**Kick-off: robot for sweeping and mopping hard floors**

Our dealers supply cleaning firms and facility managers. Their customers want shops, offices and hotels swept and mopped at night, without staff. We will build 2,000 a year of a commercial floor cleaning robot that returns to our station by itself.

**Work**
- Sweep at least 450 mm wide and mop at least 240 mm wide in one pass, at 0.7 m/s.
- Hold 2.7 kg of clean water, filled to the neck, as much dirty water, and 1 litre of debris.
- Run for 1.5 hours at 300 W. The electrics are 22.4 V nominal, to suit the dealers' test gear.
- Cross sills of 10 mm. Climb ramps of 5° and hold on them after an emergency stop.

**Body**
- At most 570 mm wide and long with brushes, and 300 mm high, to pass under shelving.
- The hard body turns on the spot within a 600 mm circle.
- At most 25 kg dry, for lifting by one person.
- IP44.

**Station (exists; one face meets the robot)**
- Two charging contacts, 89 mm apart and 159 mm above the floor: 24.5 V, 12 A, 10 N each.
- A 20 mm filling nozzle on the centre line, 215 mm up.
- A drain seal for an opening of 82 × 40 mm, its middle 57 mm up.

**Care**
- Cleaners change the main brush and the mop, and empty the debris, without tools. Dealers do the rest with hand tools.

**Cost**
- Factory cost of €1,400, so that dealers can sell below €4,000.

We have an assembly hall, a test bay and a small toolroom. Our suppliers cover castings, sheet metal, machining, gears, springs, plastics and rubber of all kinds, woodwork, finishing, motors and electronics.

---

## What the floor asks

Loaded, I take 22 kg dry, 2.7 kg of water and about 1 kg of debris: 26 kg, or 128 N on each drive wheel if the castor carries nothing.

On a 5° ramp the weight pulls back with 26 × 9.81 × 0.087 = 22 N. I add 14 N for the mop (17 N at a friction of 0.8), 10 N assumed for bristles and 8 N of rolling drag. That makes 54 N, or 54 × 0.065 / 2 = 1.75 N m per wheel.

## A body that turns beside a wall

| Choice | Options | Result |
|---|---|---|
| Plan | square or nearly round | A square in the 600 circle is 424 on a side, 0.18 m². A round body of 540 has 0.23 m². Round wins. |
| Wet cleaning | two turning pads or a roller | Pads keep their dirt until washed. A roller is wrung at every turn, so dirty water reaches its tank. |
| Wheels | rigid or sprung | With the castor on a 10 mm sill and the tail on its rollers, rigid tyres would hang 3 mm clear. Sprung arms win. |
| Drive | hub motor or geared motor | A hub motor must give 1.75 N m itself. Behind 25:1, a small motor needs 0.07 N m plus losses. |

The drive axle lies under the middle. The battery is low and ahead of it, the tanks behind and the debris bin between them. The battery's moment, 4.4 kg × 112 mm, is greater than that of a full tank of water.

Side brushes 152 mm out, with a radius of 104 mm, sweep 512 mm. Their tufts reach back to 56 mm ahead of the axle. The sweeping roller therefore sits between the wheels, its bristles ending at 50.5 mm. The mop follows 130 mm behind the axle.

## Keeping the tyres loaded

Each wheel hangs on an arm pivoted 80 mm ahead and drops 17°, or 23 mm. A spring pulls with about 77 N at 60 mm above the pivot, which gives 77 × 60 / 80 = 58 N at the tyre with the arm up. At full drop the spring and its lever are shorter, and leave about 40 × 33 / 77 = 17 N.

The spring's rear hook sits on a steel post that stands on the base plate. A moulded pillar would need the deck's support, and could give way without it. The post alone takes 77 × 95 = 7,300 N mm: 7,300 / 92 = 79 MPa at its foot, where stainless 303 yields at 190 or more. If the base plate's narrowest neck took the whole twist, it would see 7,300 / 66 = 111 MPa of shear, and it yields near 135.

The arm is also the gear case, with two stages of 85:17. The first wheel is moulded acetal. At the wheel's peak of 6 N m the final teeth carry 6 / 0.0425 = 141 N, about 40 MPa at the wheel's roots and 60 at the pinion's, so that pair is steel. Two 6001 bearings carry the axle; the outer one sees 128 × 16 / 12 = 171 N from the weight, far below its static rating of about 2,400 N.

The wheel openings nearly cut the floor in two. A 2 mm steel beam bridges each one, takes the arm's upward stop and carries the deck. With the whole 128 N on it, the web above the layshaft's slot sees 3,100 N mm / 437 mm³ = 7 MPa.

## Drives

| Axis | Needed | Given |
|---|---|---|
| Wheel, 120 rpm | 1.75 N m | 2.5 rated, 6 peak; brake 2.5 |
| Sweeper, 1,200 rpm | 0.29 N m (10 N of drag assumed) | 0.30 through a 34:14 belt: too near for an assumed drag, which must be measured before the motor is settled |
| Mop, 200 rpm | 0.4 N m, plus wringing, not yet measured | 1.4 through 20:1 |
| Mop lift | 17 N, plus friction | 80 N; the worm holds it |
| Side brush, 150 rpm | 0.1 N m (1 N at the tips assumed) | 0.2 |

The brakes close when the motor supply goes. They give 2 × 2.5 / 0.065 = 77 N against the ramp's 22 N.

## Water, wet cloth and a moving frame

A pipe with 14 jets wets the cloth after a rod has wrung it. A trough with a strainer catches the dirty water, and a pump lifts it into its tank. In the station a valve lets it fall through the rear drawer to the drain.

The mop frame slides on two greased rods. Lowered, the lift's nut lets go, and the mop follows the floor by 4 mm up and down under its own weight. Raised, the cloth clears the floor by 12 mm.

The spray hose (5 × 7) flexes at each lift. Its loop bends to an estimated 25 mm, against the 21 mm (three diameters) that I set as least; this is to be tested.

## One face for the station

Charging pads, filling port and drain mouth lie at the station's given places. Moulded buttresses back the dock board. An electronic switch keeps the pads dead until the station has been recognised.

Seven iron phosphate cells give 22.4 V and charge at 24.5 V, 3.5 V each. I choose 20 Ah: 448 Wh.

## What each family is made of

At 2,000 a year, moulds pay for shells that carry their own pillars, bosses and hose paths. The steel sheet parts are simple outlines with few bends, so they are laser-cut without press tools. The cost aim decides both.

| Pieces | Material | Process and what it asks |
|---|---|---|
| Chassis, deck, shells, bumper, lid, front cover | PC-ABS | injection moulded; draft, hollow pillars |
| Skirts, drawer, bin, sweeper housing, mop frame | ABS | injection moulded; the mop frame's long seats are drilled in a jig |
| Tanks | PP | moulded domes and bases, hot-plate welded |
| Wheel arms and their covers, wheel hubs, mop idler | PA6-GF30 | moulded; axle bearing seats bored |
| Tyres; sweeper strip | TPU | moulded over the hub; extruded |
| Base plate, hatch, bumper carrier, beams, brackets | mild steel S235 | laser-cut, bent where needed, zinc plated |
| Wheel pinions, layshaft, final gear | steel C45 | turned and hobbed |
| Axles, stubs, lift rods, spring posts, steel mop gears | stainless steel 303 | turned; gears hobbed |
| Comb, strainer, mop plate | stainless steel 304 | laser-cut; the plate is also bent |
| Charging pads | brass C260 | cut, bent, nickel plated |
| Keys | silicone | compression moulded |

Lidar, depth camera, computer, motors, blower, pumps, valve, battery, castors and hinges are bought. None would be cheaper to develop at this volume.

## Wires above, hoses below

The main board lies on the deck under a drip tray, whose hose leads water to the floor. Looms pass down beside and behind the bin; the water hoses run mainly under the deck. Arms and mop have slack loops. The stop button cuts the motor supply and leaves controller and computer alive.

## Building and servicing it

1. Build wheel modules, sweeper, mop and tanks on the bench.
2. Fit castor, sensors, base plate, spring posts and brush motors to the chassis, then sweeper drive, blower and wheel modules.
3. Hang mop, lift, pump and valve under the deck, and screw the deck down. Only then hook the wheel springs to their rear posts, which would lean without the deck.
4. Add drawer, boards, tanks, dock panel, rear shell, bumper, bin and top.
5. Insert the battery from below, then fit skirts, sweeping roller and side brushes.

Thumb screws release both rollers. The bin lifts out under the lid.

## Check against the brief

| Target | Verdict |
|---|---|
| Sweeping 450, mopping 240 mm | met: 512 and 276 |
| 0.7 m/s | met by gearing: 0.82 |
| Clean water 2.7 kg, as much dirty | clean to be tested, dirty missed: about 2.7 litres to the neck; the floats stop filling near 2.3. Question to the buyer: is 2.3 enough for the dirty water? If not, its tank must grow upward, and shell and lid with it, into the 300 − 272 = 28 mm still free |
| Debris 1 litre | missed: about 1.4 litres of room, but only some 0.6 lies below the mouth of the inlet chimney, and what lies higher may fall back. The chimney's mouth and the filter's inlet must both rise above a litre, which would bury most of the present filter; the room has to be worked out, and suction is then to be tested |
| 1.5 h at 300 W | missed slightly: 448 / 300 = 1.49 h, new and with no reserve. The pack must still give 450 / 22.4 = 20.1 Ah when worn; its new size, weight and room have to be worked out |
| Sill 10 mm | clearance met with the mop lifted: with 34 teeth on the roller's pulley the belt guard stands 11.9 above the floor, where 40 teeth would leave 10.0 and nothing for tyre sag. The side brushes' screws are sunk, with their heads at 12.0. A sag of 1 mm would take about 440 mm² × 10 MPa (assumed) × 0.07 = 310 N on a tyre, against 128, so at least 0.9 mm is left. Climbing is to be tested |
| Ramp 5° | torque and brake suffice; grip to be tested |
| 570 × 570 × 300 mm | met: 512 × 518 × 272 with brushes |
| Turning circle 600 mm | met: 540 |
| 25 kg dry | 22 by estimate, before the battery grows; to be weighed |
| IP44 | solids missed, as the wheel openings lead into the body; splash to be tested. Main board and computer need a closed box with sealed cable entries; the dock and key boards, which must stay at their pads and keys, and all other live units need IP44 of their own; cooling is to be tested |
| Station | places, voltage and drain opening met. The port's bore of 20 leaves a 20 mm nozzle no play, and must be opened to suit its tolerance. Not shown for 12 A and 10 N: the heating and give of pads and dock board have to be worked out; docking to be tested |
| Care | both rollers and the bin met, without tools; for dealers, screws, nuts and clips free the other units, while glued sensors and speaker change with the bumper, panel or skirt that holds them |
| €1,400 | not costed, which must be done before release; served by moulded-in features, laser-cut steel without press tools and bought units |

I see three weak spots, and all stay open. With a full tank the robot barely rests on its castor, so two tail rollers catch it; the castor's load uphill has to be worked out with the new battery. The overhung mop frame can lock on dry rods, so their grease is a service item until longer or lined sleeves are worked out. The wheel springs must be unhooked before the deck is unscrewed. If that is forgotten, their steel posts lean, but hold; a warning must be added beside the deck's screws.

The model that follows has none of the changes still open. Chimney, filter, board box, the other units' sealing, battery, sweeper motor, charging pads and dock board, filling port, mop sleeves, deck warning and costing hold up its release; the dirty tank waits for the buyer's answer.

design.py (build123d, millimetres) builds the pieces and their assembly, and ends with product, the parts list, where each made piece names the folder of its shop programs. Part 1 of 5:

FILE: design.py
"""Commercial floor cleaning robot. It drives toward +y; its dock face looks toward -y."""
import functools
import math

from build123d import *


# ---- moulding
DRAFT, PIN_DRAFT, LEAN, SKIN, THICK = 1, 0.6, 1.5, 2.5, 3
SEAM_GAP = 0.5
WIDE_HOLE, RELIEVED_PIN_W = 3.8, 2.4  # room for the chassis's shrinkage at M3 screws and at pins that lie far apart
FOAM_T, FOAM_GAP = 4, 2.7  # seals of soft foam, 3 kPa when squeezed by a third

# ---- heights
FLOOR, SEAM, SHOULDER, TOP, LID_TOP, GUTTER = 30, 141, 228, 240, 241, 231
FLOOR_TOP, DECK_UNDER = FLOOR + THICK, SEAM - THICK

# ---- plan lines of the rear half: distance of the back, its flat half width, then arcs (radius, heading at the end)
WALL_LINE = (250.5, 48, ((110, 18), (310, 42), (190, 55), (110, 84), (800, 90)))
RIM_LINE = (229, 30, ((600, 5), (118, 58), (378, 63), (378, 71), (378, 90)))
WELL_LINE = (221.5, 30, ((600, 4.5), (110, 58), (350, 90)))
LID_LINE = (217.5, 30, ((600, 4), (105, 58), (330, 90)))
BACK = WALL_LINE[0]
SHELL_END, BUMPER_END, LID_SEAM = 8, 14, 36

# ---- dock face
DOCK_HALF, DOCK_TOP, DOCK_DEPTH = 64, 178, 8
PAD_X, PAD_Z, PAD_W, PAD_H, PAD_T = 44.5, 159, 31, 15, 0.8
DOCK_WINDOW = (-17, 17, 145.5, 175.5)
DOCK_BOARD_Y, DOCK_BOARD_SCREWS, DOCK_FEET = -238, [(-23, 171), (23, 171), (-23, 150), (23, 150)], [(-50, -226), (50, -226)]
PORT_Z, PORT_RING, PORT_CONE, PORT_BORE, PORT_THREAD = 215, 40, 30, 20, 30
BUFFER_X, BUFFER_W, BUFFER_H = 51.5, 19, 13
DOCK_BUTTRESS_X, DOCK_FOOT_HOLE = 36, 3.8
DRAWER_HALF, MOUTH, SILL_Z, LOWER_SILL_Z, CHEEK_W = 62.5, (-41, 41, 37, 77), 51, 45.5, 5.5
LATCH_HALF, LATCH_FOOT, LATCH_POCKET, LATCH_DEPTH, LATCH_TRAVEL = 26, 111, 95, 15, 4
LATCH_PEGS, GRIP = [(-19, 115.5), (19, 115.5)], (-23.5, 23.5, 120, 135)
TRAY_HALF, TRAY_FRONT, TRAY_TOP = 56, -198, 88

# ---- skirts and rear panels
PANEL_END, GROOVES, PANEL_LINE_Z = 129, (130, 124, 118, 112), 90
REAR_WINDOW = (75, 113, 50, 72)
SKIRT_TURN = 56  # the way a skirt leaves its mould, from straight back
GRILLE, GRILLE_Z, GRILLE_W, GRILLE_PITCH, GRILLE_SLOTS, SPEAKER_D = (-164, -205), 63, 43, 4.4, 7, 36
TAB_Z, UPPER_TAB_Z, TAB_T, CLIP_T = 42, 135, 2.5, 0.5
SKIRT_TABS, PANEL_TABS = [(233, -45), (141, -208)], [(74, -235), (120, -219)]

# ---- bumper
BUMPER_R, BUMPER_RIM_R, BUMPER_MOUTH_R, BUMPER_FOOT_R, BUMPER_TRAVEL = 247, 229, 218, 252, 5
BAND, BAND_R, BAND_T, STRIP, STRIP_T = (52, 92), 248.3, 1.5, (35, 47), 2
EYE_Z, EYE_W, EYE_H, BAR_Z, BAR_W, BAR_H = 129, 74, 26, 155, 46, 5
HOLE_Z, HOLE_D, HOLE_ANGLES = 178, 7, (46, 90, 134)
CARRIER_Z, CARRIER_T, CARRIER_R, CARRIER_ANGLES = 208, 2, (196, 238), (15, 65, 115, 165)
CARRIER_PINS, BUMPER_SPRINGS, BUMPER_SENSORS = [(-198, 36), (0, 201), (198, 36)], [(-105, 160), (105, 160)], [(-125, 114), (125, 114)]
BUMPER_SWING, BUMPER_FLANK = 3, 60  # a glancing hit moves it so far sideways, along flanks at this angle from straight back
BUMPER_SPRING = dict(wire=0.9, outer=9, active_coils=9, free_length=33, fitted_length=26)

# ---- top
COVER_Y, COVER_R = 8, 203.7
CONSOLE_HALF, CONSOLE_BACK = 60, 20
LIDAR_Y, TURRET_TOP, CAP_D, RING_D, RING_TOP, POST_R = 82, 272, 80, 92, 249, 36
STOP_Y, KEYS, KEY_D = 170, [(-41, 180), (41, 180)], 16
LIGHT_R, LIGHT_HALF = 194.5, 48
HINGE_Y, HINGE_Z, HINGE_X, LID_OPEN = 30, 235, 130, 90
LEAF_ROWS, BASE_ROWS = (-14, -46), (18, 50)  # the hinges' screws, from their axis
LID_LATCH, LID_PLAY, STRIKE_T, MAIN_SWITCH = (0, -178), 2, 1, (166, 11)
COVER_PROPS, POST_TOP, POST_NECK, DRIP_SPIGOT = [(176, 42), (144, 113)], GUTTER - 0.5, 12, (30, 34)
COVER_POSTS, SHELL_POSTS = [(-49, 43), (49, 43), (-49, 150), (49, 150)], [(-188, 15), (188, 15), (0, -197)]
LIDAR_SCREWS, KEY_BOARD_SCREWS = [(-38, 62), (38, 62), (-38, 102), (38, 102)], [(-54, 167), (54, 167), (-24, 187), (24, 187)]
KEY_BOARD_Z, KEY_SWITCH_H = 227, 5

# ---- side brushes
BRUSH, BRUSH_R, TUFTS, BRUSH_TURNS = (152, 160), 104, 6, (52, 14)
ARM_R, ARM_Z, ARM_W, ARM_H, ARM_ROOT, SOCKET_R = 46, 13, 5.2, 4.4, 21, 28
BRUSH_MOTOR_PCD, SCREW_SINK = 20, 1.4  # the hub's screw is sunk, so that its head clears a sill of 10

# ---- wheel modules; points are (y, z), but the spring pillar's is (x, y), and x is for the right side
TRACK, WHEEL_D, WHEEL_W, RIM_R = 400, 130, 24, 58
AXLE, ARM_LENGTH, STOP_ARM, ARM_DROP = (0, WHEEL_D / 2), 80, 24, 17
PINION_TEETH, GEAR_TEETH, FIRST_MODULE, FINAL_MODULE, GEAR_W, BACKLASH = 17, 85, 0.8, 1, 8, 0.1
LAY_ANGLE, MOTOR_ANGLE, WHEEL_MOTOR_PCD = 33, 24, 28
COVER_X, CASE_X, FIRST_GEAR_X, FINAL_GEAR_X, BEARING_X, CASE_END = 159, 162, 162.5, 171, 180, 183
HUB_X, HUB_END, AXLE_D, AXLE_FLATS, PIN_D = 200, 216, 12, 9, 8
SPRING_PEG, PEG_END, PEG_D, SPRING_PILLAR, SPRING_NECK, SPRING_NECK_D = (34, 125), 141.5, 9, (150, -72), 22, 10
AXLE_BOSS_D, WHEEL_MOTOR_L, BEAM_REAR_FOOT, BEAM_TONGUE = 35.4, 37, (-106, -72), (-45, -25)
BRACKET_T, BRACKET_PLAY, BRACKET_FOOT, BRACKET_HOLE, CLINCH_D, DOWEL_D = 2, 0.3, 21, 11, 5.4, 4

# ---- rollers
ROLLER_HALF, CORE_D, CORE_WALL, STUB_D, STUB_FLATS = 140, 32, 2, 8, 6
END_WALL, SEAT_X, SEAT_END, ROLLER_BEARING_X, LIP_X, LIP_END = 140.9, 142, 149, 142.4, 149.6, 151
SWEEPER_SHORT, SWEEPER_SLIDE, GUARD_Z, GUARD_END = 5, 9, 12, -131  # its ends lie further in than the mop's, and it slides right to leave its drive stub
SWEEPER, SWEEPER_D, SWEEPER_MOTOR, SWEEPER_MOTOR_PCD, SWEEPER_MOTOR_TURN = (22, 27), 57, (-38.5, 58), 25, 153
PULLEY_X, PULLEY_W, BELT_PITCH, PULLEY_TEETH, BELT_TAKE_UP = 146.6, 8, 2, (34, 14), 1.5
SWEEPER_SCREWS, GUARD_SCREWS = [(0, -19), (0, 62)], [(-100, -19), (100, -19), (-100, 62), (100, 62)]
BELT_GUARD_SCREWS = [(-141.2, SWEEPER[0] + y) for y in (-19.5, 19.5)]
THROAT, BIN, BIN_Z = (-42, 42, -10, 11), (-76, 76, -68, 16), (68, 222)
BLOWER, BLOWER_X, BLOWER_PCD, INLET_D, EXHAUST = (-30, 95), 81, 70, 36, (92, 130, -72, -44)
MOP, MOP_D, HOOD_TOP, HOOD_BACK, HOOD_STEP, STRAINER_Z = (-130, 30), 60, 76, -190.5, (-107, 68), 22
MOP_PRESS, MOP_DROP, MOP_LIFT, MOP_FLOAT = 2, 6, 12, 8  # the pile's squeeze under the mop's weight, the nut's way down and up, and the lost motion above the nut
MOP_MODULE, MOP_TEETH, MOP_ANGLE, MOP_PLATE_X, MOP_GEAR_X, MOP_MOTOR_PCD = 1, (18, 36), 67.5, 150, 155, 28
SQUEEZE_ROD, SPRAY_PIPE, SPRAY_HOLES, JET_D, JET_ANGLE, COMB_Z = (-138, 60), (-114.5, 61), 14, 0.5, -115, 50
LIFT, LIFT_RODS, LIFT_SENSOR, LEAD, NUT_Z, SLEEVE_TOP = (0, -165), [(-120, -172), (120, -172)], (46, -150), 2, 84, 118
WASTE_PUMP, SUCTION, MOP_PLATE_SCREWS, MOP_PLATE_Z = (-82, -170), (-82, -181), [(-134, -144), (-134, -162)], 77
MOP_PLATE_PILOT, PILOT_FLOOR = 8, 1.5  # the depth of the plate's pilot holes, and what closes them against the wet hood
TROUGH_SCREWS, COMB_SCREWS = [(-146, -99), (146, -99), (-150, -175), (150, -175)], [(-100, -168), (30, -168), (100, -168)]
MOP_PLATE_TIE, TIE_PILOT, TIE_DEPTH, TROUGH_FOOT = (-156, 38), 2.4, 11, 13

# ---- chassis and deck
CHASSIS_R, CASTOR, CASTOR_TOP, CASTOR_TRAIL, CASTOR_D = 240, (0, 195), 56, 12, 40
CASTOR_RING, CASTOR_RIBS, CASTOR_RIB_H = 22, 8, 12
TAIL_ROLLER, TAIL_ROLLER_D, TAIL_ROLLER_Z = (94, -207), 20, 14.5
BATTERY, BATTERY_PLUG, HATCH_SCREWS = (-120, 120, 72, 152), (108, 117), [(-130, 85), (130, 85), (-130, 140), (130, 140)]
FRONT_PILLARS, DROP_SENSORS = [(182, 128), (72, 207)], [(-166, 26), (166, 26)]
# cliff sensors: the side pair runs ahead of the tyres' outer edges; the front pair looks forward, and sees the floor 66 ahead of the castor, which is 57 of braking from 0.82 m/s and 10 ms
FRONT_CLIFF, SIDE_CLIFF, REAR_CLIFF, CLIFF_SLANT = (46, 223), (211, 80), (190, -152), 40
FLOOR_VIEW, PLATE_VIEW = 1.8, 14  # how far the front pair's windows run on ahead of it
PLATE_T, PLATE_R, PLATE_SCREWS = 3, 243, [(0, -82), (-50, 175), (50, 175)]
TANK_Z, TANK_TOP, TANK_GAP, TANK_NECK, NECK_BORE, RISER_TOP = 145, 226, 12, (104, -131), 90, 219
TANK_SPIGOTS, SPIGOT_TIP, TANK_FLOAT, TANK_SCREWS = [(185, -145), (45, -185)], 129, (110, -100), [(6.3, -105), (122, 7), (212, 7)]
CLEAN_PUMP, FILL_HOSE_Y, CAMERA_Y, DECK_GATE = (69, -121), -217, 222, (0, 34)
BOARD_Z, MAIN_BOARD, MAIN_BOARD_SIZE, COMPUTER = 148, (0, 97), (190, 90), (-146, 77)
LOOM_HOLES, LOOM_SLOT, CHANNEL = [(106, 30), (134, 172), (76, 174)], (26, 68, -82.5, -72), (85, -77)


# ======================================================================== sketches and features
SIDE, REAR = Plane.YZ, Plane.XZ  # sketch planes: (y, z) with height x, and (x, z) with height -y
SUB = Mode.SUBTRACT


def tan(degrees):
    return math.tan(math.radians(degrees))


def polar(r, degrees, about=(0, 0)):
    return (about[0] + r * math.cos(math.radians(degrees)), about[1] + r * math.sin(math.radians(degrees)))


def both(points):
    """The points and their mirror images across the centre line."""
    return [(side * x, y) for x, y in points for side in (-1, 1)]


def poly(points, r=0):
    face = Face(Wire.make_polygon([(x, y, 0) for x, y in points]))
    face = face if face.normal_at().Z > 0 else Face(Wire.make_polygon([(x, y, 0) for x, y in points[::-1]]))
    return face.fillet_2d(r, face.vertices()) if r else face


def rect(x0, x1, y0, y1, r=0):
    return poly([(x0, y0), (x1, y0), (x1, y1), (x0, y1)], r)


def around(point, w, h, r=0):
    return rect(point[0] - w / 2, point[0] + w / 2, point[1] - h / 2, point[1] + h / 2, r)


def disc(d, at=(0, 0)):
    return Face(Wire.make_circle(d / 2, Plane((*at, 0))))


def discs(d, points):
    return [disc(d, p) for p in points]


def hull(circles):
    """The outline of a belt laid anticlockwise round circles (centre, radius)."""
    ways = []
    for (a, ra), (b, rb) in zip(circles, circles[1:] + circles[:1]):
        ways.append(math.degrees(math.atan2(b[1] - a[1], b[0] - a[0]) - math.acos((ra - rb) / math.dist(a, b))))
    edges = []
    for k, (a, ra) in enumerate(circles):
        (b, rb), start, sweep = circles[(k + 1) % len(circles)], ways[k - 1], (ways[k] - ways[k - 1]) % 360
        edges += [Edge.make_three_point_arc(*(polar(ra, start + sweep * f, a) for f in (0, 0.5, 1))), Edge.make_line(polar(ra, ways[k], a), polar(rb, ways[k], b))]
    return Face(Wire(edges))


def slot(a, b, w):
    return hull([(a, w / 2), (b, w / 2)])


def oval(point, w, h):
    return slot((point[0] - (w - h) / 2, point[1]), (point[0] + (w - h) / 2, point[1]), h)


def flats(d, across, at=(0, 0)):
    """A round with two flats."""
    return disc(d, at) & around(at, across, 2 * d)


def plan(line, inset=0, front=60):
    """The outline of the rear half, drawn in by inset and closed straight across at y = front, or without it by a half circle."""
    back, half, arcs = line
    here, heading, runs = (half, inset - back), 0, []
    for r, end in arcs:
        centre = polar(r - inset, heading + 90, here)
        runs.append([polar(r - inset, a - 90, centre) for a in (heading, (heading + end) / 2, end)])
        here, heading = runs[-1][2], end
    left = [[(-x, y) for x, y in run[::-1]] for run in runs[::-1]]
    corners = [here, (here[0], front), (-here[0], front), (-here[0], here[1])]
    across = [Edge.make_line(a, b) for a, b in zip(corners, corners[1:])] if front else [Edge.make_three_point_arc(here, (0, sum(here)), corners[3])]
    return Face(Wire([Edge.make_line(left[-1][2], runs[0][0]), *(Edge.make_three_point_arc(*run) for run in runs), *across, *(Edge.make_three_point_arc(*run) for run in left)]))


def lean_at(z):
    """How far the leaning wall lies inside its line at the seam."""
    return (z - SEAM) * tan(LEAN)


def stack(sections, on=Plane.XY):
    """A ruled loft through (height, outline) pairs."""
    return Solid.make_loft([on.offset(z) * face.outer_wire() for z, face in sections], ruled=True)


def walls(rows):
    """The rear half's leaning wall through (height, inset) rows."""
    return stack([(z, plan(WALL_LINE, lean_at(z) + inset)) for z, inset in rows])


def prisms(sketch, z0, z1, taper=0, on=Plane.XY):
    """Each face of the sketch from height z0 to z1, narrowing by the taper."""
    out, root = [], on.offset(z0)
    for face in [f for s in (sketch if isinstance(sketch, list) else [sketch]) for f in s.faces()]:
        body = Solid.extrude(root * face, on.z_dir * (z1 - z0))
        if taper:
            sides = [f for f in body.faces() if abs(f.normal_at().dot(on.z_dir)) < 0.5]
            body = body.draft(sides, Plane(root.origin, z_dir=on.z_dir * math.copysign(1, z1 - z0)), taper)
        out.append(body)
    return out


def prism(sketch, z0, z1, taper=0, on=Plane.XY):
    return prisms(sketch, z0, z1, taper, on)[0]


def spun(profile):
    """A profile of (radius, height) turned about z."""
    return Solid.revolve(REAR * (profile if isinstance(profile, Face) else poly(profile)), 360, Axis.Z)


def pad(sketch, z0, z1, taper=0, on=Plane.XY):
    add(prisms(sketch, z0, z1, taper, on))


def cut(sketch, z0, z1, taper=0, on=Plane.XY):
    add(prisms(sketch, z0, z1, taper, on), mode=SUB)


def keep(sketch, z0, z1, taper=0, on=Plane.XY):
    add(prism(sketch, z0, z1, taper, on), mode=Mode.INTERSECT)


def bosses(points, root, tip, screw, bottom=None, on=Plane.XY):
    """Bosses for thread-forming screws, with pilot holes from the tip down to bottom."""
    pad(discs(2 * screw + 0.6, points), tip, root, -DRAFT, on)
    cut(discs(round(0.8 * screw + 0.1, 1), points), tip, root if bottom is None else bottom, PIN_DRAFT, on)


def pillars(points, under, top, screw, neck=POST_NECK, d=13):
    """Hollow posts, cored from below, that end in a screw boss."""
    pad(discs(d, points), top - neck, under + THICK - 1, -0.75)
    pad(discs(2 * screw + 0.6, points), top, top - neck - 1, -DRAFT)
    cut(discs(d - 4.6, points), top - neck - SKIN, under - 1, -0.75)
    cut(discs(round(0.8 * screw + 0.1, 1), points), top, top - neck - SKIN - 1, PIN_DRAFT)


def wells(points, under, top, seat, bore, hole):
    """Hollow posts up which a screw goes from below, to bear at the height seat."""
    pad(discs(bore + 4.4, points), top, under + THICK - 1, -0.75)
    cut(discs(bore, points), seat, under - 1, -0.75)
    cut(discs(hole, points), seat, top)


def mirrored(piece):
    with BuildPart() as part:
        add(piece.mirror(Plane.YZ))
    return part.part


def blind_bosses(points, face, tip, screw, on=Plane.XY):
    """Bosses behind a wall, with pilot holes that open in the wall's far face."""
    way = math.copysign(1, tip - face)
    pad(discs(2 * screw + 0.6, points), tip, face + way, -DRAFT, on)
    cut(discs(round(0.8 * screw + 0.1, 1), points), face, tip - way * 1.5, PIN_DRAFT, on)


def insert_bosses(points, face):
    """Bosses above a face, with holes for M3 heat-set inserts that open in it."""
    pad(discs(8, points), face + 10.5, face, -DRAFT)
    cut(discs(4, points), face, face + 8.5)


def teeth(module, count):
    """Involute outline, 20 degrees, with a tooth on the x axis."""
    pitch = module * count / 2
    base, root, tip = pitch * math.cos(math.radians(20)), pitch - 1.25 * module, pitch + module
    involute = lambda r: math.tan(math.acos(base / r)) - math.acos(base / r)
    half = lambda r: math.degrees((math.pi * module / 2 - BACKLASH) / (2 * pitch) + involute(pitch) - involute(max(r, base)))
    start, edges = max(base, root), []
    flank = (start, (start + tip) / 2, tip)
    for k in range(count):
        a, b = k * 360 / count, (k + 1) * 360 / count
        edges += [Edge.make_line(polar(root, a - half(root)), polar(start, a - half(start)))] if start > root else []
        edges += [Edge.make_three_point_arc(*(polar(r, a - half(r)) for r in flank)), Edge.make_line(polar(tip, a - half(tip)), polar(tip, a + half(tip))),
                  Edge.make_three_point_arc(*(polar(r, a + half(r)) for r in flank[::-1]))]
        edges += [Edge.make_line(polar(start, a + half(start)), polar(root, a + half(root)))] if start > root else []
        edges += [Edge.make_line(polar(root, a + half(root)), polar(root, b - half(root)))]
    return Face(Wire(edges))


def meshing(turn, count, way, other):
    """The turn of a gear of other teeth that meshes, in direction way, with one of count teeth."""
    return way + 180 + 180 / other - (turn - way) * count / other


def coil(spring):
    with BuildPart() as tube:
        pad(disc(spring["outer"]) - disc(spring["outer"] - 2 * spring["wire"]), 0, spring["fitted_length"])
    return tube.part


def angle_bracket(upright, feet, foot_length, t=BRACKET_T):
    """Bent sheet: the upright's outline stands on the SIDE plane, and each foot (y0, y1) runs toward +x on z = 0."""
    section = poly([(0, 0), (foot_length, 0), (foot_length, t), (t, t), (t, 3 * t), (0, 3 * t)])
    for corner, r in (((0, 0, 0), 2 * t), ((t, t, 0), t)):
        section = section.fillet_2d(r, [section.vertices().sort_by_distance(corner)[0]])
    pad(upright, 0, t, on=SIDE)
    for y0, y1 in feet:
        pad(section, -y0, -y1, on=REAR)


# ======================================================================== rear shell and dock face
PORT_FACE = BACK - lean_at(PORT_Z)  # as height on the REAR plane


@functools.cache
def shell_body(inset):
    """The rear shell as a solid, drawn in by inset: leaning wall, rounded shoulder, chamfer, and the boss over the port."""
    z = SHOULDER - inset / 2
    rows = [(SEAM + SEAM_GAP - inset, 0), (z - 4, 0), (z - 1.8, 0.5), (z, 1.7), (z + 1.4, 3.6)]
    body = stack([*((h, plan(WALL_LINE, lean_at(h) + step + inset)) for h, step in rows), (TOP - inset, plan(RIM_LINE, inset / 3))])
    flank = [(56, 223 - inset), (42 - inset / 3, SHOULDER - inset), (25 - inset / 3, TOP - inset)]
    outline = poly([(56, 215), *flank, *((-x, h) for x, h in flank[::-1]), (-56, 215)])
    outline = outline.fillet_2d(14, [v for v in outline.vertices() if abs(v.X) < 50])
    boss = prism(outline, 215, 260, on=REAR) & walls([(214, inset), (TOP - 3 - inset / 2, inset), (TOP - 1 - inset * 0.8, inset + 0.6), (TOP + 0.4 - inset, inset + 2.6)])
    return body + boss


def make_rear_shell():
    with BuildPart() as shell:
        add(shell_body(0))
        add(shell_body(THICK), mode=SUB)
        # the well for the lid, with its gutter and the ledge that the screws pass
        add(stack([(GUTTER - SKIN, plan(WELL_LINE, 1, 50)), (TOP - 2, plan(WELL_LINE, -2.5, 50))]))
        add(stack([(z, plan(WELL_LINE, inset, 70)) for z, inset in ((GUTTER, 3), (GUTTER + 1, 1.9), (TOP - 1, 0.4), (TOP + 1, -1.6))]), mode=SUB)
        ears = [around((x * 1.02, y * 1.03), 24, 28, 7) for x, y in SHELL_POSTS[:2]] + [rect(-12, 12, -220, LID_LATCH[1] + 11, 7), rect(MAIN_SWITCH[0] - 14, 215, MAIN_SWITCH[1] - 13, 35, 7)]
        cut(plan(LID_LINE, 9, 80) - ears, GUTTER + 1, GUTTER - 4)
        cut(discs(4, SHELL_POSTS) + [disc(10.2, LID_LATCH), disc(16.2, MAIN_SWITCH)], GUTTER + 1, GUTTER - 4)
        pad((plan(LID_LINE, 5) - plan(LID_LINE, 7, 70)) & rect(-300, 300, -300, SHELL_END - 2), GUTTER - 0.5, GUTTER + 3.5, DRAFT)  # keeps the gutter's water out
        # the front end, where the bumper and the lid's heel move
        cut(rect(-300, 300, SHELL_END, 120), TOP + 2, GUTTER + 0.1)
        cut(rect(-300, 300, SHELL_END, 120) - rect(-216, 216, 0, LID_SEAM), GUTTER + 0.1, GUTTER - SKIN - 0.1)
        cut(rect(-300, 300, SHELL_END, 120), GUTTER - SKIN - 0.1, SEAM - 1)
        cut(rect(-206, 206, HINGE_Y - 5, 120), GUTTER + 1, GUTTER - 4)
        # the raised field round the dock panel, its notch, and the seats of port and buffers
        add(walls([(146, -0.4), (PORT_Z, -0.4)]) - walls([(140, 1), (PORT_Z + 5, 1)]) & prism(rect(-79, 79, 148, PORT_Z - 1, 6), 230, 260, on=REAR))
        cut(poly([(-DOCK_HALF - 1.4, SEAM - 12), (DOCK_HALF + 1.4, SEAM - 12), (DOCK_HALF + 0.4, DOCK_TOP + 0.5), (-DOCK_HALF - 0.4, DOCK_TOP + 0.5)], 8.5), 235, 260, on=REAR)
        corner = (DOCK_HALF + 8, SEAM + 7)
        cut([rect(side * DOCK_HALF, side * corner[0], SEAM - 1, corner[1]) - disc(14.4, (side * corner[0], corner[1])) for side in (-1, 1)], 235, 260, on=REAR)
        cut(disc(PORT_RING + 0.4), -0.4, 5, on=port_plane())
        cut(disc(PORT_THREAD + 0.6, (0, PORT_Z)), 240, 260, on=REAR)
        cut([around((x, 0), BUFFER_W + 0.4, BUFFER_H + 0.4, 4.2) for x in (-BUFFER_X, BUFFER_X)], -0.8, 5, on=port_plane())
    return shell.part


def port_plane():
    """The leaning wall at the port's middle; its z points out of the robot."""
    return Plane((0, -PORT_FACE, PORT_Z), x_dir=(1, 0, 0), z_dir=(0, -1, tan(LEAN)))


def make_dock_buffer():
    with BuildPart() as buffer:
        pad(around((0, 0), BUFFER_W, BUFFER_H, 4), 0, 1.6, 2)
        pad(around((0, 0), BUFFER_W - 2.4, BUFFER_H - 2.4, 3.2), 1.6, 4.2, 2)
        fillet(buffer.edges().group_by(Axis.Z)[-1], 2.2)
    return buffer.part


def make_fill_port():
    """Turned flange with the cone that centres the station's nozzle; thread M30 x 1.5."""
    r = PORT_THREAD / 2
    with BuildPart() as port:
        add(spun([(PORT_CONE / 2, 1.5), (PORT_RING / 2 - 0.5, 1.5), (PORT_RING / 2, 1), (PORT_RING / 2, 0), (r, 0), (r, -1), (r - 1, -1), (r - 1, -3.5), (r, -3.5),
                  (r, -13), (r - 1, -14), (PORT_BORE / 2, -14), (PORT_BORE / 2, -1.5)]))
    return port.part


DOCK_FACE = BACK - 0.5


def make_dock_panel(drilled=True):
    foot = SEAM + SEAM_GAP
    with BuildPart() as panel:
        pad(rect(-DOCK_HALF, DOCK_HALF, SEAM - 20, DOCK_TOP, 8), DOCK_FACE - DOCK_DEPTH, DOCK_FACE, DRAFT, REAR)
        fillet(panel.edges().group_by(Axis.Y)[0], 1.5)
        keep(rect(-80, 80, foot, 200), DOCK_FACE - DOCK_DEPTH, 260, DRAFT, REAR)
        cut(rect(2 - DOCK_HALF, DOCK_HALF - 2, foot + 2, DOCK_TOP - 2, 6), DOCK_FACE - DOCK_DEPTH, DOCK_FACE - SKIN, DRAFT, REAR)
        # window in a rebate, slots for the pads' legs, bosses for the board
        x0, x1, z0, z1 = DOCK_WINDOW
        cut(rect(x0, x1, z0, z1, 3), DOCK_FACE, DOCK_FACE - 1.2, on=REAR)
        cut(rect(x0 + 3, x1 - 3, z0 + 3, z1 - 3, 2), DOCK_FACE, DOCK_FACE - SKIN - 0.1, on=REAR)
        pad(rect(-1, 1, z0 + 2, z1 - 2), DOCK_FACE - 1.2, DOCK_FACE - DOCK_DEPTH, DRAFT, REAR)  # shades each receiver from the other side
        cut([around((x + way * (PAD_W - PAD_T) / 2, PAD_Z), 1.4, PAD_H + 0.4) for x in (-PAD_X, PAD_X) for way in (-1, 1)], DOCK_FACE, DOCK_FACE - SKIN - 0.1, on=REAR)
        pad([around((x, PAD_Z), PAD_W - 4, PAD_H) for x in (-PAD_X, PAD_X)], DOCK_FACE - 1, DOCK_FACE + 1.4, on=REAR)
        bosses(DOCK_BOARD_SCREWS, DOCK_FACE - SKIN, -DOCK_BOARD_Y, 2.2, on=REAR)
        # two feet for the screws into the deck
        for x, y in DOCK_FEET:
            pad(rect(x - 7, x + 7, foot, foot + 2), DOCK_FACE - DOCK_DEPTH, -y - 5, PIN_DRAFT, REAR)
        if drilled:
            cut(discs(DOCK_FOOT_HOLE, DOCK_FEET), foot - 1, foot + 3)
    return panel.part


def make_dock_window():
    x0, x1, z0, z1 = DOCK_WINDOW
    with BuildPart() as window:
        pad(around((0, 0), x1 - x0 - 0.3, z1 - z0 - 0.3, 2.9), 0, 1.2)
    return window.part


PAD_FACE, PAD_LEG, PAD_PIN = DOCK_FACE + 1.4 + PAD_T, DOCK_FACE + 1.4 + PAD_T + DOCK_BOARD_Y, 4


def make_charging_pad():
    """A brass channel; the pin on each leg is soldered into the dock board."""
    with BuildPart() as channel:
        pad(rect(-PAD_W / 2, PAD_W / 2, -30, 0, 2 * PAD_T), -PAD_H / 2, PAD_H / 2, on=REAR)
        cut(rect(PAD_T - PAD_W / 2, PAD_W / 2 - PAD_T, -40, -PAD_T, PAD_T), -PAD_H, PAD_H, on=REAR)
        keep(poly([(-9, 1), (-9, -PAD_LEG), (-PAD_PIN / 2, -PAD_LEG), (-PAD_PIN / 2, -PAD_LEG - 3), (PAD_PIN / 2, -PAD_LEG - 3), (PAD_PIN / 2, -PAD_LEG), (9, -PAD_LEG), (9, 1)]), -PAD_W, PAD_W, on=SIDE)
    return channel.part


# ======================================================================== skirts, rear panels and drawer
@functools.cache
def grooved(extra=()):
    """The lower wall as a solid, with its four grooves, any finer lines, and a broken lower edge."""
    rows = [(FLOOR, 1), (FLOOR + 1.5, 0), (SEAM - 0.7, 0), (SEAM, 0.6)]
    rows += [row for z in GROOVES for row in ((z - 1.2, 0), (z - 0.4, 0.8), (z + 0.4, 0.8), (z + 1.2, 0))]
    rows += [row for z in extra for row in ((z - 0.4, 0), (z, 0.3), (z + 0.4, 0))]
    return walls(sorted(rows))


@functools.cache
def lining(inset=SKIN):
    return walls([(FLOOR - 5, inset), (SEAM + 5, inset)])


def forked_tab(point, z, way):
    """A tab from the wall to a screw at point, forked toward the inside; way is where the wall lies."""
    along = Plane((*point, 0), x_dir=(*polar(1, way + 90), 0), z_dir=(*polar(1, way), 0))
    blank = stack([(-6, rect(-7, 7, z + 0.08, z + TAB_T - 0.08)), (40, rect(-8, 8, z - 0.4, z + TAB_T + 0.4))], along)
    return (blank & lining(SKIN - 0.5)) - prism(slot(point, polar(-12, way, point), 4.6), z - 2, z + 5)


SKIRT_PILLAR, PANEL_PILLAR = (214, -122), (99, -222)
LOWER_TABS = [(p, SKIRT_TURN) for p in SKIRT_TABS] + [(p, 0) for p in PANEL_TABS]  # each with the way it slides out, from straight back


def skirt_field():
    return poly([(PANEL_END + 0.3, -250), (270, -250), (270, SHELL_END - 6), (225, SHELL_END + 4), (PANEL_END + 0.3, -100)])


@functools.cache
def skirt_body():
    way = SKIRT_TURN - 90
    with BuildPart() as skirt:
        add(grooved() - lining())
        keep(skirt_field(), FLOOR - 1, SEAM + 1)
        add([forked_tab(p, TAB_Z, way) for p in SKIRT_TABS] + [forked_tab(SKIRT_PILLAR, UPPER_TAB_Z, way)])
    return skirt.part


@functools.cache
def make_right_skirt():
    """Lies turned so that it leaves its mould toward -y."""
    with BuildPart() as skirt:
        add(skirt_body().rotate(Axis.Z, -SKIRT_TURN))
    return skirt.part


def speaker_plane():
    """On the left skirt as it lies in its mould: the grille's middle, with z out of the wall."""
    centre = Vector(*GRILLE, GRILLE_Z).rotate(Axis.Z, SKIRT_TURN)
    out = Vector(*polar(1, -124.5), tan(LEAN)).rotate(Axis.Z, SKIRT_TURN)
    return Plane(centre, x_dir=Vector(0, 0, 1).cross(out), z_dir=out)


def make_left_skirt():
    x, y, _ = speaker_plane().origin
    skin = lining(0.7).rotate(Axis.Z, SKIRT_TURN)
    rows = [(k - (GRILLE_SLOTS - 1) / 2) * GRILLE_PITCH for k in range(GRILLE_SLOTS)]
    with BuildPart() as skirt:
        add(make_right_skirt().mirror(Plane.YZ))
        # shallow slots over an oblong field, open within the speaker's circle; a ring seats the speaker
        add([p - skin for p in prisms([oval((x, GRILLE_Z + dz), GRILLE_W, 2.2) for dz in rows], -y - 20, -y + 20, on=REAR)], mode=SUB)
        cut([oval((x, GRILLE_Z + dz), 2 * math.sqrt(15.5 ** 2 - dz ** 2), 1.8) for dz in rows], -y - 20, -y + 20, on=REAR)
        ring = prism(disc(SPEAKER_D + 2, (x, GRILLE_Z)) - disc(SPEAKER_D - 3, (x, GRILLE_Z)), -y + 12, -y - 16, 0.75, REAR)
        add((ring & lining(SKIN - 0.5).rotate(Axis.Z, SKIRT_TURN)) - prism(disc(80), -6, -40, on=speaker_plane()))
    return skirt.part


@functools.cache
def make_right_rear_panel():
    with BuildPart() as panel:
        add(grooved((PANEL_LINE_Z,)) - lining())
        keep(rect(DRAWER_HALF + 0.6, PANEL_END - 0.3, -270, -200), FLOOR - 1, SEAM + 1)
        cut(rect(*REAR_WINDOW, 4), 226, 256, -3, REAR)
        add([forked_tab(p, TAB_Z, -90) for p in PANEL_TABS] + [forked_tab(PANEL_PILLAR, UPPER_TAB_Z, -90)])
    return panel.part


def make_left_rear_panel():
    return mirrored(make_right_rear_panel())


def make_right_rear_window():
    x0, x1, z0, z1 = REAR_WINDOW
    with BuildPart() as window:
        add(lining() - lining(SKIN + 1.5))
        keep(rect(x0 - 4, x1 + 4, z0 - 4, z1 + 4, 5), 220, 260, on=REAR)
    return window.part


def make_left_rear_window():
    return mirrored(make_right_rear_window())


POCKET_BACK = BACK - LATCH_DEPTH  # as height on the REAR plane


def make_drawer_face():
    x0, x1, z0, z1 = MOUTH
    with BuildPart() as face:
        add(grooved() - lining(THICK))
        keep(rect(-DRAWER_HALF, DRAWER_HALF, FLOOR + 0.1, SEAM + 10, 5), 240, 260, on=REAR)
        # the sunk field that the station's seal meets, and the mouth with its sleeve, its two sills and the cheeks behind them
        add(walls([(20, -1), (100, -1)]) - walls([(15, 0.9), (105, 0.9)]) & prism(rect(-57, 57, 20, 92, 6), 245, 256, -20, REAR), mode=SUB)
        add(prism(rect(x0 - 2, x1 + 2, z0 - 2, z1 + 2, 5), BACK + 2, BACK - 12, DRAFT, REAR) & lining(THICK - 1))
        cut(rect(x0, x1, z0, z1, 3), BACK + 4, BACK - 13, 2, REAR)
        pad([rect(x0 - 0.5, x1 + 0.5, z - t / 2, z + t / 2) for z, t in ((SILL_Z, 2.8), (LOWER_SILL_Z, 1.8))], BACK - 12, BACK, DRAFT, REAR)
        pad([rect(side * (x1 - CHEEK_W), side * (x1 + 0.5), SILL_Z, z1 + 0.5) for side in (-1, 1)], BACK - 12, BACK - 10, DRAFT, REAR)
        # the latch's pocket, with slots for its pegs and a seat for its spring
        pad(rect(-LATCH_HALF - 2.5, LATCH_HALF + 2.5, LATCH_POCKET - 2.5, SEAM - 1), BACK - 1.5, POCKET_BACK - 2, 0.75, REAR)
        cut(rect(-LATCH_HALF - 0.5, LATCH_HALF + 0.5, LATCH_POCKET - 0.2, SEAM + 10, 2), BACK + 3, POCKET_BACK, 0.75, REAR)
        cut([slot((x, z + 0.15 - LATCH_TRAVEL), (x, z - 0.15), 5.5) for x, z in LATCH_PEGS], POCKET_BACK + 1, POCKET_BACK - 3, on=REAR)
        pad([around((x, LATCH_POCKET + 1), 1.6, 4) for x in (-4.2, 4.2)], POCKET_BACK - 1, BACK - 5, 0.75, REAR)
    return face.part


def make_latch():
    """Slides down against its spring; the hook on top catches behind the dock panel's lower wall."""
    front, hook = BACK - 0.4, DOCK_FACE - DOCK_DEPTH - 0.3
    with BuildPart() as latch:
        pad(rect(-LATCH_HALF, LATCH_HALF, LATCH_FOOT, SEAM - 0.2, 1), POCKET_BACK + 0.2, front, 0.75, REAR)
        cut(rect(*GRIP, 2), front, POCKET_BACK + 2.5, 2, REAR)
        cut(rect(-24, 24, LATCH_FOOT + 2, GRIP[2] - 2), POCKET_BACK + 0.2, front - 2.5, DRAFT, REAR)
        cut(rect(-23.5, 23.5, GRIP[3] + 1.8, SEAM - 2.2), POCKET_BACK + 0.2, front - 2.5, DRAFT, REAR)
        pad(rect(-14.5, 14.5, 100, LATCH_FOOT + 1), front - 4, front - 2, on=REAR)
        pad(rect(-14.5, 14.5, 100, 102), front - 2.5, front - 0.5, on=REAR)
        pad(poly([(-hook, SEAM - 1), (-hook, SEAM + 3.4), (0.8 - hook, SEAM + 3.4), (5.5 - hook, SEAM - 0.2), (5.5 - hook, SEAM - 1)]), -10, 10, on=SIDE)
        pad(discs(5.1, LATCH_PEGS), POCKET_BACK - 2.2, front - 2, -PIN_DRAFT, REAR)
        cut(discs(2.4, LATCH_PEGS), POCKET_BACK - 2.2, front - 2.5, PIN_DRAFT, REAR)
    return latch.part


def make_drawer_tray():
    """Takes the drained water and leads it past three baffles to the mouth."""
    low = FLOOR_TOP + 0.2
    with BuildPart() as tray:
        pad(rect(-TRAY_HALF, TRAY_HALF, -270, TRAY_FRONT, 6), TRAY_TOP, low, DRAFT)
        cut(rect(2 - TRAY_HALF, TRAY_HALF - 2, -268, TRAY_FRONT - 2, 4), TRAY_TOP, low + 1.8, DRAFT)
        pad([rect(x - w / 2, x + w / 2, -233, -230.5) for x, w in ((-27, 18), (27, 18))], low + 1, 50, DRAFT)
        pad(rect(-12, 12, -233, -230.5), low + 1, 56, DRAFT)
        add(lining(THICK), mode=Mode.INTERSECT)
        cut(rect(MOUTH[0] - 2.2, MOUTH[1] + 2.2, -270, 11.8 - BACK), low + 1.5, low + 3)
    return tray.part


# ======================================================================== bumper
def bumper_r(z):
    return BUMPER_R + (SHOULDER - z) * tan(DRAFT)


def front_half():
    """Trims a turned body to the bumper's ends."""
    keep(rect(-300, 300, BUMPER_END, 300), TOP + 1, FLOOR - 1)


def wrapped(w, h, z, depth):
    """An oval laid on the bumper's wall, depth under its face; with a depth of 5 or more either way, flat at y = BUMPER_R - depth."""
    outline = oval((0, z), w, h).outer_wire()
    points = [outline.position_at(k / 40) for k in range(40)]
    return Wire(Edge.make_spline([Vector(p.X, math.sqrt((bumper_r(p.Y) - depth) ** 2 - p.X ** 2) if abs(depth) < 5 else BUMPER_R - depth, p.Y) for p in points], periodic=True))


def make_bumper(drilled=True):
    r, (z0, z1) = bumper_r, BAND
    with BuildPart() as bumper:
        section = poly([(BUMPER_FOOT_R, FLOOR), (BUMPER_FOOT_R, z0 - 2), (r(z0), z0), (BAND_R, z0 + 0.4), (BAND_R, z1 - 0.4), (r(z1), z1), (BUMPER_R, SHOULDER + 1), (BUMPER_RIM_R, TOP), (BUMPER_MOUTH_R, TOP),
                        (BUMPER_MOUTH_R - 0.2, TOP - 6), (BUMPER_MOUTH_R + 2, TOP - 6), (BUMPER_MOUTH_R + 2.2, TOP - THICK), (BUMPER_RIM_R - 1, TOP - THICK), (BUMPER_R - THICK, SHOULDER - 0.8),
                        (r(z0 - 2) - THICK, z0 - 2), (BUMPER_FOOT_R - THICK, z0 - 5), (BUMPER_FOOT_R + 0.4 - THICK, FLOOR)])
        for corner, radius in (((BUMPER_R, SHOULDER + 1), 5), ((BUMPER_R - THICK, SHOULDER - 0.8), 2), ((BUMPER_RIM_R, TOP), 2), ((BUMPER_MOUTH_R, TOP), 1.2)):
            section = section.fillet_2d(radius, [section.vertices().sort_by_distance((*corner, 0))[0]])
        add(spun(section).rotate(Axis.Z, -90))
        front_half()
        # camera window in a bevel, the slit above it, three sensor holes, bosses for the carrier
        add(Solid.make_loft([wrapped(EYE_W, EYE_H, EYE_Z, 12), wrapped(EYE_W, EYE_H, EYE_Z, 2), wrapped(EYE_W + 28, EYE_H + 20, EYE_Z - 2, -0.4), wrapped(EYE_W + 28, EYE_H + 20, EYE_Z - 2, -10)], ruled=True), mode=SUB)
        cut(oval((0, BAR_Z), BAR_W, BAR_H), -240, -252, -12, REAR)
        if drilled:
            add(sensor_holes(), mode=SUB)
        bosses(carrier_screws(), TOP - 3.5, CARRIER_Z + CARRIER_T, 3.5, TOP - 6)
    return bumper.part


def carrier_screws():
    return [polar(BUMPER_RIM_R + 1, a) for a in CARRIER_ANGLES]


def sensor_place(angle):
    """On the bumper's inner face behind a small hole, with z pointing out."""
    return Plane((*polar(bumper_r(HOLE_Z) - THICK, angle), HOLE_Z), x_dir=(*polar(1, angle + 90), 0), z_dir=(*polar(1, angle), 0))


def sensor_holes():
    return [prism(disc(HOLE_D), -2, 6, on=sensor_place(a)) for a in HOLE_ANGLES]


def make_band():
    with BuildPart() as band:
        add(spun(rect(BAND_R, BAND_R + BAND_T, BAND[0] + 0.5, BAND[1] - 0.5)).rotate(Axis.Z, -90))
        front_half()
    return band.part


def make_rubbing_strip():
    with BuildPart() as strip:
        add(spun(rect(BUMPER_FOOT_R, BUMPER_FOOT_R + STRIP_T, *STRIP)).rotate(Axis.Z, -90))
        front_half()
    return strip.part


def make_front_window():
    z0, z1 = EYE_Z - EYE_H / 2 - 5, BAR_Z + 7
    with BuildPart() as window:
        add(spun([(bumper_r(z) - THICK - t, z) for z, t in ((z0 - 1, 0), (z1 + 1, 0), (z1 + 1, 1.5), (z0 - 1, 1.5))]).rotate(Axis.Z, -90))
        keep(rect(-EYE_W / 2 - 5, EYE_W / 2 + 5, z0, z1, 8), -230, -260, on=REAR)
    return window.part


# ======================================================================== lid, front cover, console and turret
UNDER = LID_TOP - SKIN
LID_FOOT = GUTTER + LID_PLAY  # the lid lies on its push latch, with room to be pressed down
LID_GRIP = (-20, 20, -260, -210)  # a notch under the rear edge, which the latch lifts 14 clear for a fingertip


def lid_outline(inset=0):
    return plan(LID_LINE, inset, None)


def console_outline(grow=0):
    return rect(-CONSOLE_HALF - grow, CONSOLE_HALF + grow, CONSOLE_BACK - grow, 260, 10 + grow) & disc(2 * (COVER_R - 3.2 + grow), (0, COVER_Y))


def hinge_holes(rows):
    return both([(9, y) for y in rows])


def hinge_screws(rows):
    return both([(HINGE_X + x, HINGE_Y + y) for x, y in hinge_holes(rows)])


def make_lid():
    with BuildPart() as lid:
        pad(lid_outline(), LID_FOOT, LID_TOP, 2)
        fillet(lid.edges().group_by(Axis.Z)[-1], 1.2)
        cut(lid_outline(2.2), LID_FOOT, UNDER, 2)
        pad([rect(x - 0.75, x + 0.75, -170, -5) for x in (-100, -35, 35, 100)], UNDER, UNDER - 4, DRAFT)
        pad([rect(x - 0.75, x + 0.75, -110, y - 2) for x, y in hinge_screws(LEAF_ROWS[:1])], UNDER, UNDER - 4, DRAFT)
        pad([rect(-HINGE_X - 12, HINGE_X + 12, y - 0.75, y + 0.75) for y in (-150, -90, -25)], UNDER, UNDER - 3.5, DRAFT)
        cut(rect(*LID_GRIP), GUTTER - 1, GUTTER + 5)
        keep(poly([(-300, 220), (HINGE_Y - 14, 220), (HINGE_Y + 4.5, UNDER - 0.5), (LID_SEAM - SEAM_GAP, UNDER - 0.5), (LID_SEAM - SEAM_GAP, 250), (-300, 250)]), -300, 300, on=SIDE)
        cut(rect(-CONSOLE_HALF - 2.6, CONSOLE_HALF + 2.6, CONSOLE_BACK - 2.9, 100, 10), 220, 250)
        bosses(hinge_screws(LEAF_ROWS), UNDER, HINGE_Z - 4, 2.9, UNDER + 1.1)
    return lid.part


def cover_edge():
    """The cover's rear edge as (y, z), cut back under the top for the lid's heel."""
    return [(LID_SEAM + SEAM_GAP, LID_TOP - 0.8), (LID_SEAM + 3.2, UNDER - 2), (LID_SEAM + 3.5, 220)]

def make_front_cover():
    floor = UNDER - 2
    with BuildPart() as cover:
        pad(disc(2 * COVER_R, (0, COVER_Y)), GUTTER - SKIN, LID_TOP, 2)
        fillet(cover.edges().group_by(Axis.Z)[-1], 1.2)
        pad(disc(2 * (BUMPER_MOUTH_R - 1)), GUTTER - SKIN, GUTTER)
        cut(disc(2 * (COVER_R - 2.2), (0, COVER_Y)), GUTTER - SKIN, UNDER, 2)
        keep(poly([(300, 220), (300, 250), (LID_SEAM + SEAM_GAP, 250), *cover_edge()]), -300, 300, on=SIDE)
        # ribs run across each wing to its rim, over a prop of the deck, and others tie the hinge's bosses to them
        (_, back), (_, front) = COVER_PROPS
        pad([rect(side * CONSOLE_HALF, side * math.sqrt((COVER_R - 1.4) ** 2 - (y - COVER_Y) ** 2), y - 0.85, y + 0.85) for side in (-1, 1) for y in (back, front)], UNDER, POST_TOP, PIN_DRAFT)
        pad([rect(x - 0.75, x + 0.75, back, 150) for x in (-100, 100)] + [rect(x - 0.75, x + 0.75, back, front) for x, _ in hinge_screws(BASE_ROWS[:1])], UNDER, UNDER - 6, DRAFT)
        bosses(both(COVER_PROPS), UNDER, POST_TOP, 2.9)
        # the console's seat, with sunk screw seats and holes for lidar, stop button and keys
        pad(console_outline(1.8), floor, LID_TOP - 0.1)
        cut(console_outline(0.3), LID_TOP, UNDER)
        pad(discs(12, COVER_POSTS), floor, POST_TOP, DRAFT)
        cut(discs(8.4, COVER_POSTS), UNDER, GUTTER + 2, DRAFT)
        pad(discs(KEY_D + 6.6, KEYS), floor, KEY_BOARD_Z + 2.55, DRAFT)
        cut(discs(KEY_D + 2.6, KEYS), KEY_BOARD_Z, floor, DRAFT)
        cut(discs(4, COVER_POSTS) + [disc(66, (0, LIDAR_Y)), disc(19.4, (0, STOP_Y))] + discs(KEY_D + 0.6, KEYS), LID_TOP, GUTTER - 1)
        cut([light_strip(), disc(6, (0, CONSOLE_BACK + 6))], LID_TOP, floor - 0.1)  # the round hole drains the seat into the drip tray, and the console is pushed out through it
        bosses(LIDAR_SCREWS + KEY_BOARD_SCREWS, floor, KEY_BOARD_Z + 1.6, 2.9, floor + 0.6)
        bosses(hinge_screws(BASE_ROWS), UNDER, HINGE_Z - 9, 2.9)
    return cover.part


TRAY_RIM = POST_TOP - POST_NECK  # the shoulders of the cover's posts
DRIP_FLOOR, DRIP_BASIN, DRIP_GUTTER, DRIP_TIP = 206, (65, 20, 128), (168, 28, 47), 196  # half width, back and front


def drip_outline(inset=0):
    (a, a0, a1), (b, b0, b1) = DRIP_BASIN, DRIP_GUTTER
    half = [(a - inset, a0 + inset), (a - inset, b0 + inset), (b - inset, b0 + inset), (b - inset, b1 - inset), (a - inset, b1 - inset), (a - inset, a1 - inset)]
    return poly(half + [(-x, y) for x, y in half[::-1]], 3)


def make_drip_tray():
    """Roofs the main board: it catches what comes in at the turret, the console and the lid's seam, and a hose leads that to the floor. The cover holds it down on its four posts."""
    top, rear, front = TRAY_RIM + 2, COVER_POSTS[:2], COVER_POSTS[2:]
    with BuildPart() as tray:
        pad(drip_outline(), top, DRIP_FLOOR, DRAFT)
        pad([rect(x - 8, x + 8, DRIP_BASIN[2] - 4, y + 8, 3) for x, y in front], TRAY_RIM, top)
        cut(drip_outline(2), top, DRIP_FLOOR + 2, DRAFT)
        pad(discs(18.4, rear), top, DRIP_FLOOR + 1, -DRAFT)
        cut(discs(14.4, rear), TRAY_RIM, DRIP_FLOOR, -DRAFT)
        pad(discs(12.4, COVER_POSTS), top, POST_TOP - 0.2, DRAFT)
        cut(discs(8.5, COVER_POSTS), TRAY_RIM, POST_TOP, PIN_DRAFT)
        pad(disc(6.4, DRIP_SPIGOT), DRIP_FLOOR, DRIP_TIP, DRAFT)
        cut(disc(3.8, DRIP_SPIGOT), DRIP_FLOOR + 2, DRIP_TIP, PIN_DRAFT)
    return tray.part


def light_strip(lap=0):
    return (disc(2 * (LIGHT_R + lap) + 3, (0, COVER_Y)) - disc(2 * (LIGHT_R - lap) - 3, (0, COVER_Y))) & rect(-LIGHT_HALF - lap, LIGHT_HALF + lap, 100, 300)


DIFFUSER_T, DIFFUSER_LAP = 1, 2


def make_diffuser():
    """Closes the light strip's slot from below."""
    with BuildPart() as diffuser:
        pad(light_strip(DIFFUSER_LAP), 0, DIFFUSER_T)
    return diffuser.part


def make_console():
    """Smoked glossy panel, which four magnets hold on the cover's screws; the light strip shines through a groove in it."""
    with BuildPart() as console:
        pad(console_outline(), UNDER, LID_TOP)
        cut([disc(RING_D + 0.6, (0, LIDAR_Y)), disc(32.6, (0, STOP_Y))] + discs(KEY_D + 0.6, KEYS), UNDER, LID_TOP)
        cut(light_strip(), LID_TOP, LID_TOP - 0.6)
        cut(discs(6.2, COVER_POSTS), UNDER, UNDER + 0.5)
    return console.part


def make_key():
    """Silicone cap whose skirt stands on the key board and whose stem ends 0.15 over the switch, which clicks 0.25 further down."""
    high, stem = LID_TOP + 0.8 - KEY_BOARD_Z - 1.6, KEY_SWITCH_H + 0.15
    with BuildPart() as key:
        add(spun([(11, 0), (11, 1.2), (9.1, 1.2), (KEY_D / 2, 4), (KEY_D / 2, high - 0.6), (KEY_D / 2 - 0.8, high), (0, high), (0, stem), (2, stem), (2.4, high - 2.5), (6.2, high - 2.5), (6.9, 3.8), (8, 1), (8, 0)]))
    return key.part


def turret_posts(grow=0):
    return [around((POST_R, 0), 5 + grow, 4.4 + grow).rotate(Axis.Z, a) for a in (45, 135, 225, 315)]


def make_turret_ring():
    high = RING_TOP - UNDER
    with BuildPart() as ring:
        add(spun([(RING_D / 2, 0), (RING_D / 2 - 0.2, 3), (RING_D / 2 - 2, high), (RING_D / 2 - 4, high), (RING_D / 2 - 4.6, high - 4), (30.5, high - 4), (30.7, -1.8), (32.8, -1.8), (32.9, high - 6.5), (RING_D / 2 - 2.8, high - 6.5), (RING_D / 2 - 2.4, 0)]))
        cut(turret_posts(0.1), high - 4, high - 5.2)
    return ring.part


def make_turret_cap():
    """The cap stands on four thin posts, between which the lidar looks out; z = 0 is its top."""
    with BuildPart() as cap:
        pad(disc(CAP_D), -6, 0, 2)
        fillet(cap.edges().group_by(Axis.Z)[-1], 2)
        cut(disc(CAP_D - 4), -6, -2.8, 2)
        cut(disc(CAP_D - 7.8), 0, -0.5)
        pad(turret_posts(), RING_TOP - 5.2 - TURRET_TOP, -2, -0.75)
    return cap.part


def make_turret_inlay():
    with BuildPart() as inlay:
        pad(disc(CAP_D - 8.2), 0, 0.5)
    return inlay.part


# ======================================================================== side brushes
@functools.cache
def make_brush_hub():
    """Six sockets for the soft arms, which end inside the bumper's outline; the bore has the flats of the gearmotor's shaft."""
    with BuildPart() as hub:
        add(spun([(0, ARM_Z), (20, ARM_Z), (19.8, ARM_Z + 5), (7, ARM_Z + 9), (5.6, ARM_Z + 9), (5.5, ARM_Z + 13), (0, ARM_Z + 13)]))
        add(spun([(5.4, ARM_Z), (17.6, ARM_Z), (17.5, ARM_Z + 3.2), (5.6, ARM_Z + 6.8)]), mode=SUB)
        for k in range(TUFTS):
            on = SIDE.rotated((0, 0, k * 360 / TUFTS))
            pad(poly([(-4.4, ARM_Z), (4.4, ARM_Z), (4.2, ARM_Z + 5), (3.1, ARM_Z + 6.1), (-3.1, ARM_Z + 6.1), (-4.2, ARM_Z + 5)]), 18, SOCKET_R, on=on)
            cut(rect(-ARM_W / 2 - 0.05, ARM_W / 2 + 0.05, ARM_Z - 1, ARM_Z + ARM_H), ARM_ROOT, SOCKET_R + 1, on=on)
        cut(flats(6.05, 5.05), ARM_Z + 3, ARM_Z + 14, -PIN_DRAFT)
        cut(disc(3.3), ARM_Z - 1, ARM_Z + 4)
        cut(disc(6.4), ARM_Z, ARM_Z + SCREW_SINK, PIN_DRAFT)
    return hub.part


ARM_SECTION = [(side * y, z) for side, way in ((1, 1), (-1, -1)) for y, z in ((1.6, ARM_Z + 3), (1.6, ARM_Z), (ARM_W / 2, ARM_Z), (ARM_W / 2, ARM_Z + ARM_H - 1), (ARM_W / 2 - 1, ARM_Z + ARM_H))[::way]]


@functools.cache
def make_brush_arm():
    """A soft channel that carries a tuft, and bends aside at a wall."""
    with BuildPart() as arm:
        pad(poly(ARM_SECTION), ARM_ROOT, ARM_R, on=SIDE)
    return arm.part


@functools.cache
def make_tuft():
    with BuildPart() as tuft:
        add(stack([(r, around((0, z), w, h)) for r, z, w, h in ((23, ARM_Z + 1.5, 3.1, 3), (ARM_R + 1, ARM_Z + 1.5, 3.1, 3), (70, 9, 6.5, 3), (BRUSH_R, 1.3, 15, 2.6))], SIDE))
    return tuft.part


def spring_span(point):
    """The y of a bumper spring's seat on the deck and of its seat on the carrier."""
    return point[1], point[1] + BUMPER_SPRING["fitted_length"]


def make_bumper_carrier():
    """Slides, greased, on three pins of the deck; their V-shaped windows centre it, and let it give way along a glancing hit.
    Tongues guide the springs, and each flag stands in its sensor's fork, 1 short of the beam."""
    with BuildPart() as carrier:
        pad((disc(2 * CARRIER_R[1]) - disc(2 * CARRIER_R[0])) & rect(-300, 300, 48, 300), 0, CARRIER_T)
        pad([slot((x, y + 3), (x, y + 24), 24) for x, y in CARRIER_PINS] + [rect(x - 6, x + 6, y + 19, y + 46) for x, y in BUMPER_SENSORS], 0, CARRIER_T)
        cut([rect(p[0] - 12, p[0] + 12, 140, spring_span(p)[1]) - rect(p[0] - 3.3, p[0] + 3.3, spring_span(p)[1] - 9, 200) for p in BUMPER_SPRINGS], 0, CARRIER_T)
        flank, end = BUMPER_SWING / tan(BUMPER_FLANK), BUMPER_TRAVEL + 0.8
        corners = [(0, 0), (BUMPER_SWING, flank), (BUMPER_SWING, end), (-BUMPER_SWING, end), (-BUMPER_SWING, flank)]
        cut([hull([((x + dx, y + dy), 3.85) for dx, dy in corners]) for x, y in CARRIER_PINS] + discs(4, carrier_screws()), 0, CARRIER_T)
    return carrier.part


def make_bumper_spring():
    return coil(BUMPER_SPRING)


LATCH_SPRING = dict(wire=0.6, outer=6.4, active_coils=7, free_length=24, fitted_length=LATCH_FOOT - LATCH_POCKET)


def make_latch_spring():
    return coil(LATCH_SPRING)


# ======================================================================== wheel modules
PIVOT = polar(ARM_LENGTH, 0, AXLE)
STOP_PIN = polar(STOP_ARM, 0, PIVOT)
LAYSHAFT = polar(FINAL_MODULE * (PINION_TEETH + GEAR_TEETH) / 2, LAY_ANGLE, AXLE)
WHEEL_MOTOR = polar(FIRST_MODULE * (PINION_TEETH + GEAR_TEETH) / 2, MOTOR_ANGLE, LAYSHAFT)
CASE_SCREWS = [polar(49.5, 115, AXLE), polar(49.5, 200, AXLE), (52, 46), (94, 86)]
WHEEL_MOTOR_SCREWS = [polar(WHEEL_MOTOR_PCD / 2, MOTOR_ANGLE + a, WHEEL_MOTOR) for a in (-100, 0, 100)]
# 77 N, or 58 N at the tyre: the wheels keep most of their load when castor and tail rollers bridge a sill, and the lightest robot still lies on its stops
SPRING_START = SPRING_PILLAR[1] + SPRING_NECK_D / 2 + 0.4
WHEEL_SPRING = dict(wire=2, outer=16, active_coils=20, free_length=66, fitted_length=round(SPRING_PEG[0] - PEG_D / 2 - 0.3 - SPRING_START, 1))
# its long, open hooks are crossed, and reach on round the post's neck and the peg
HOOK_SPAN = SPRING_PEG[0] + PEG_D / 2 - SPRING_PILLAR[1] + SPRING_NECK_D / 2
INSIDE_HOOKS = round(WHEEL_SPRING["free_length"] + HOOK_SPAN - WHEEL_SPRING["fitted_length"], 1)  # unloaded


def case_outline(inset=0):
    return hull([(AXLE, 47.5 - inset), (polar(STOP_ARM, -ARM_DROP / 2, PIVOT), 15 - inset), (WHEEL_MOTOR, 22 - inset), (LAYSHAFT, 38.8 - inset)])


def stop_slot(w):
    """The arm drops until the stop pin meets this slot's end; upward, its bearing boss meets the beam first."""
    return slot(polar(STOP_ARM, 1, PIVOT), polar(STOP_ARM, 0.7 - ARM_DROP, PIVOT), w)


BORED_SEATS = [(27.96, 0, 8), (27.96, 12, 20), (30, 20, 25)]  # tight seats of two 6001 bearings, and the seal's: diameter, from, to
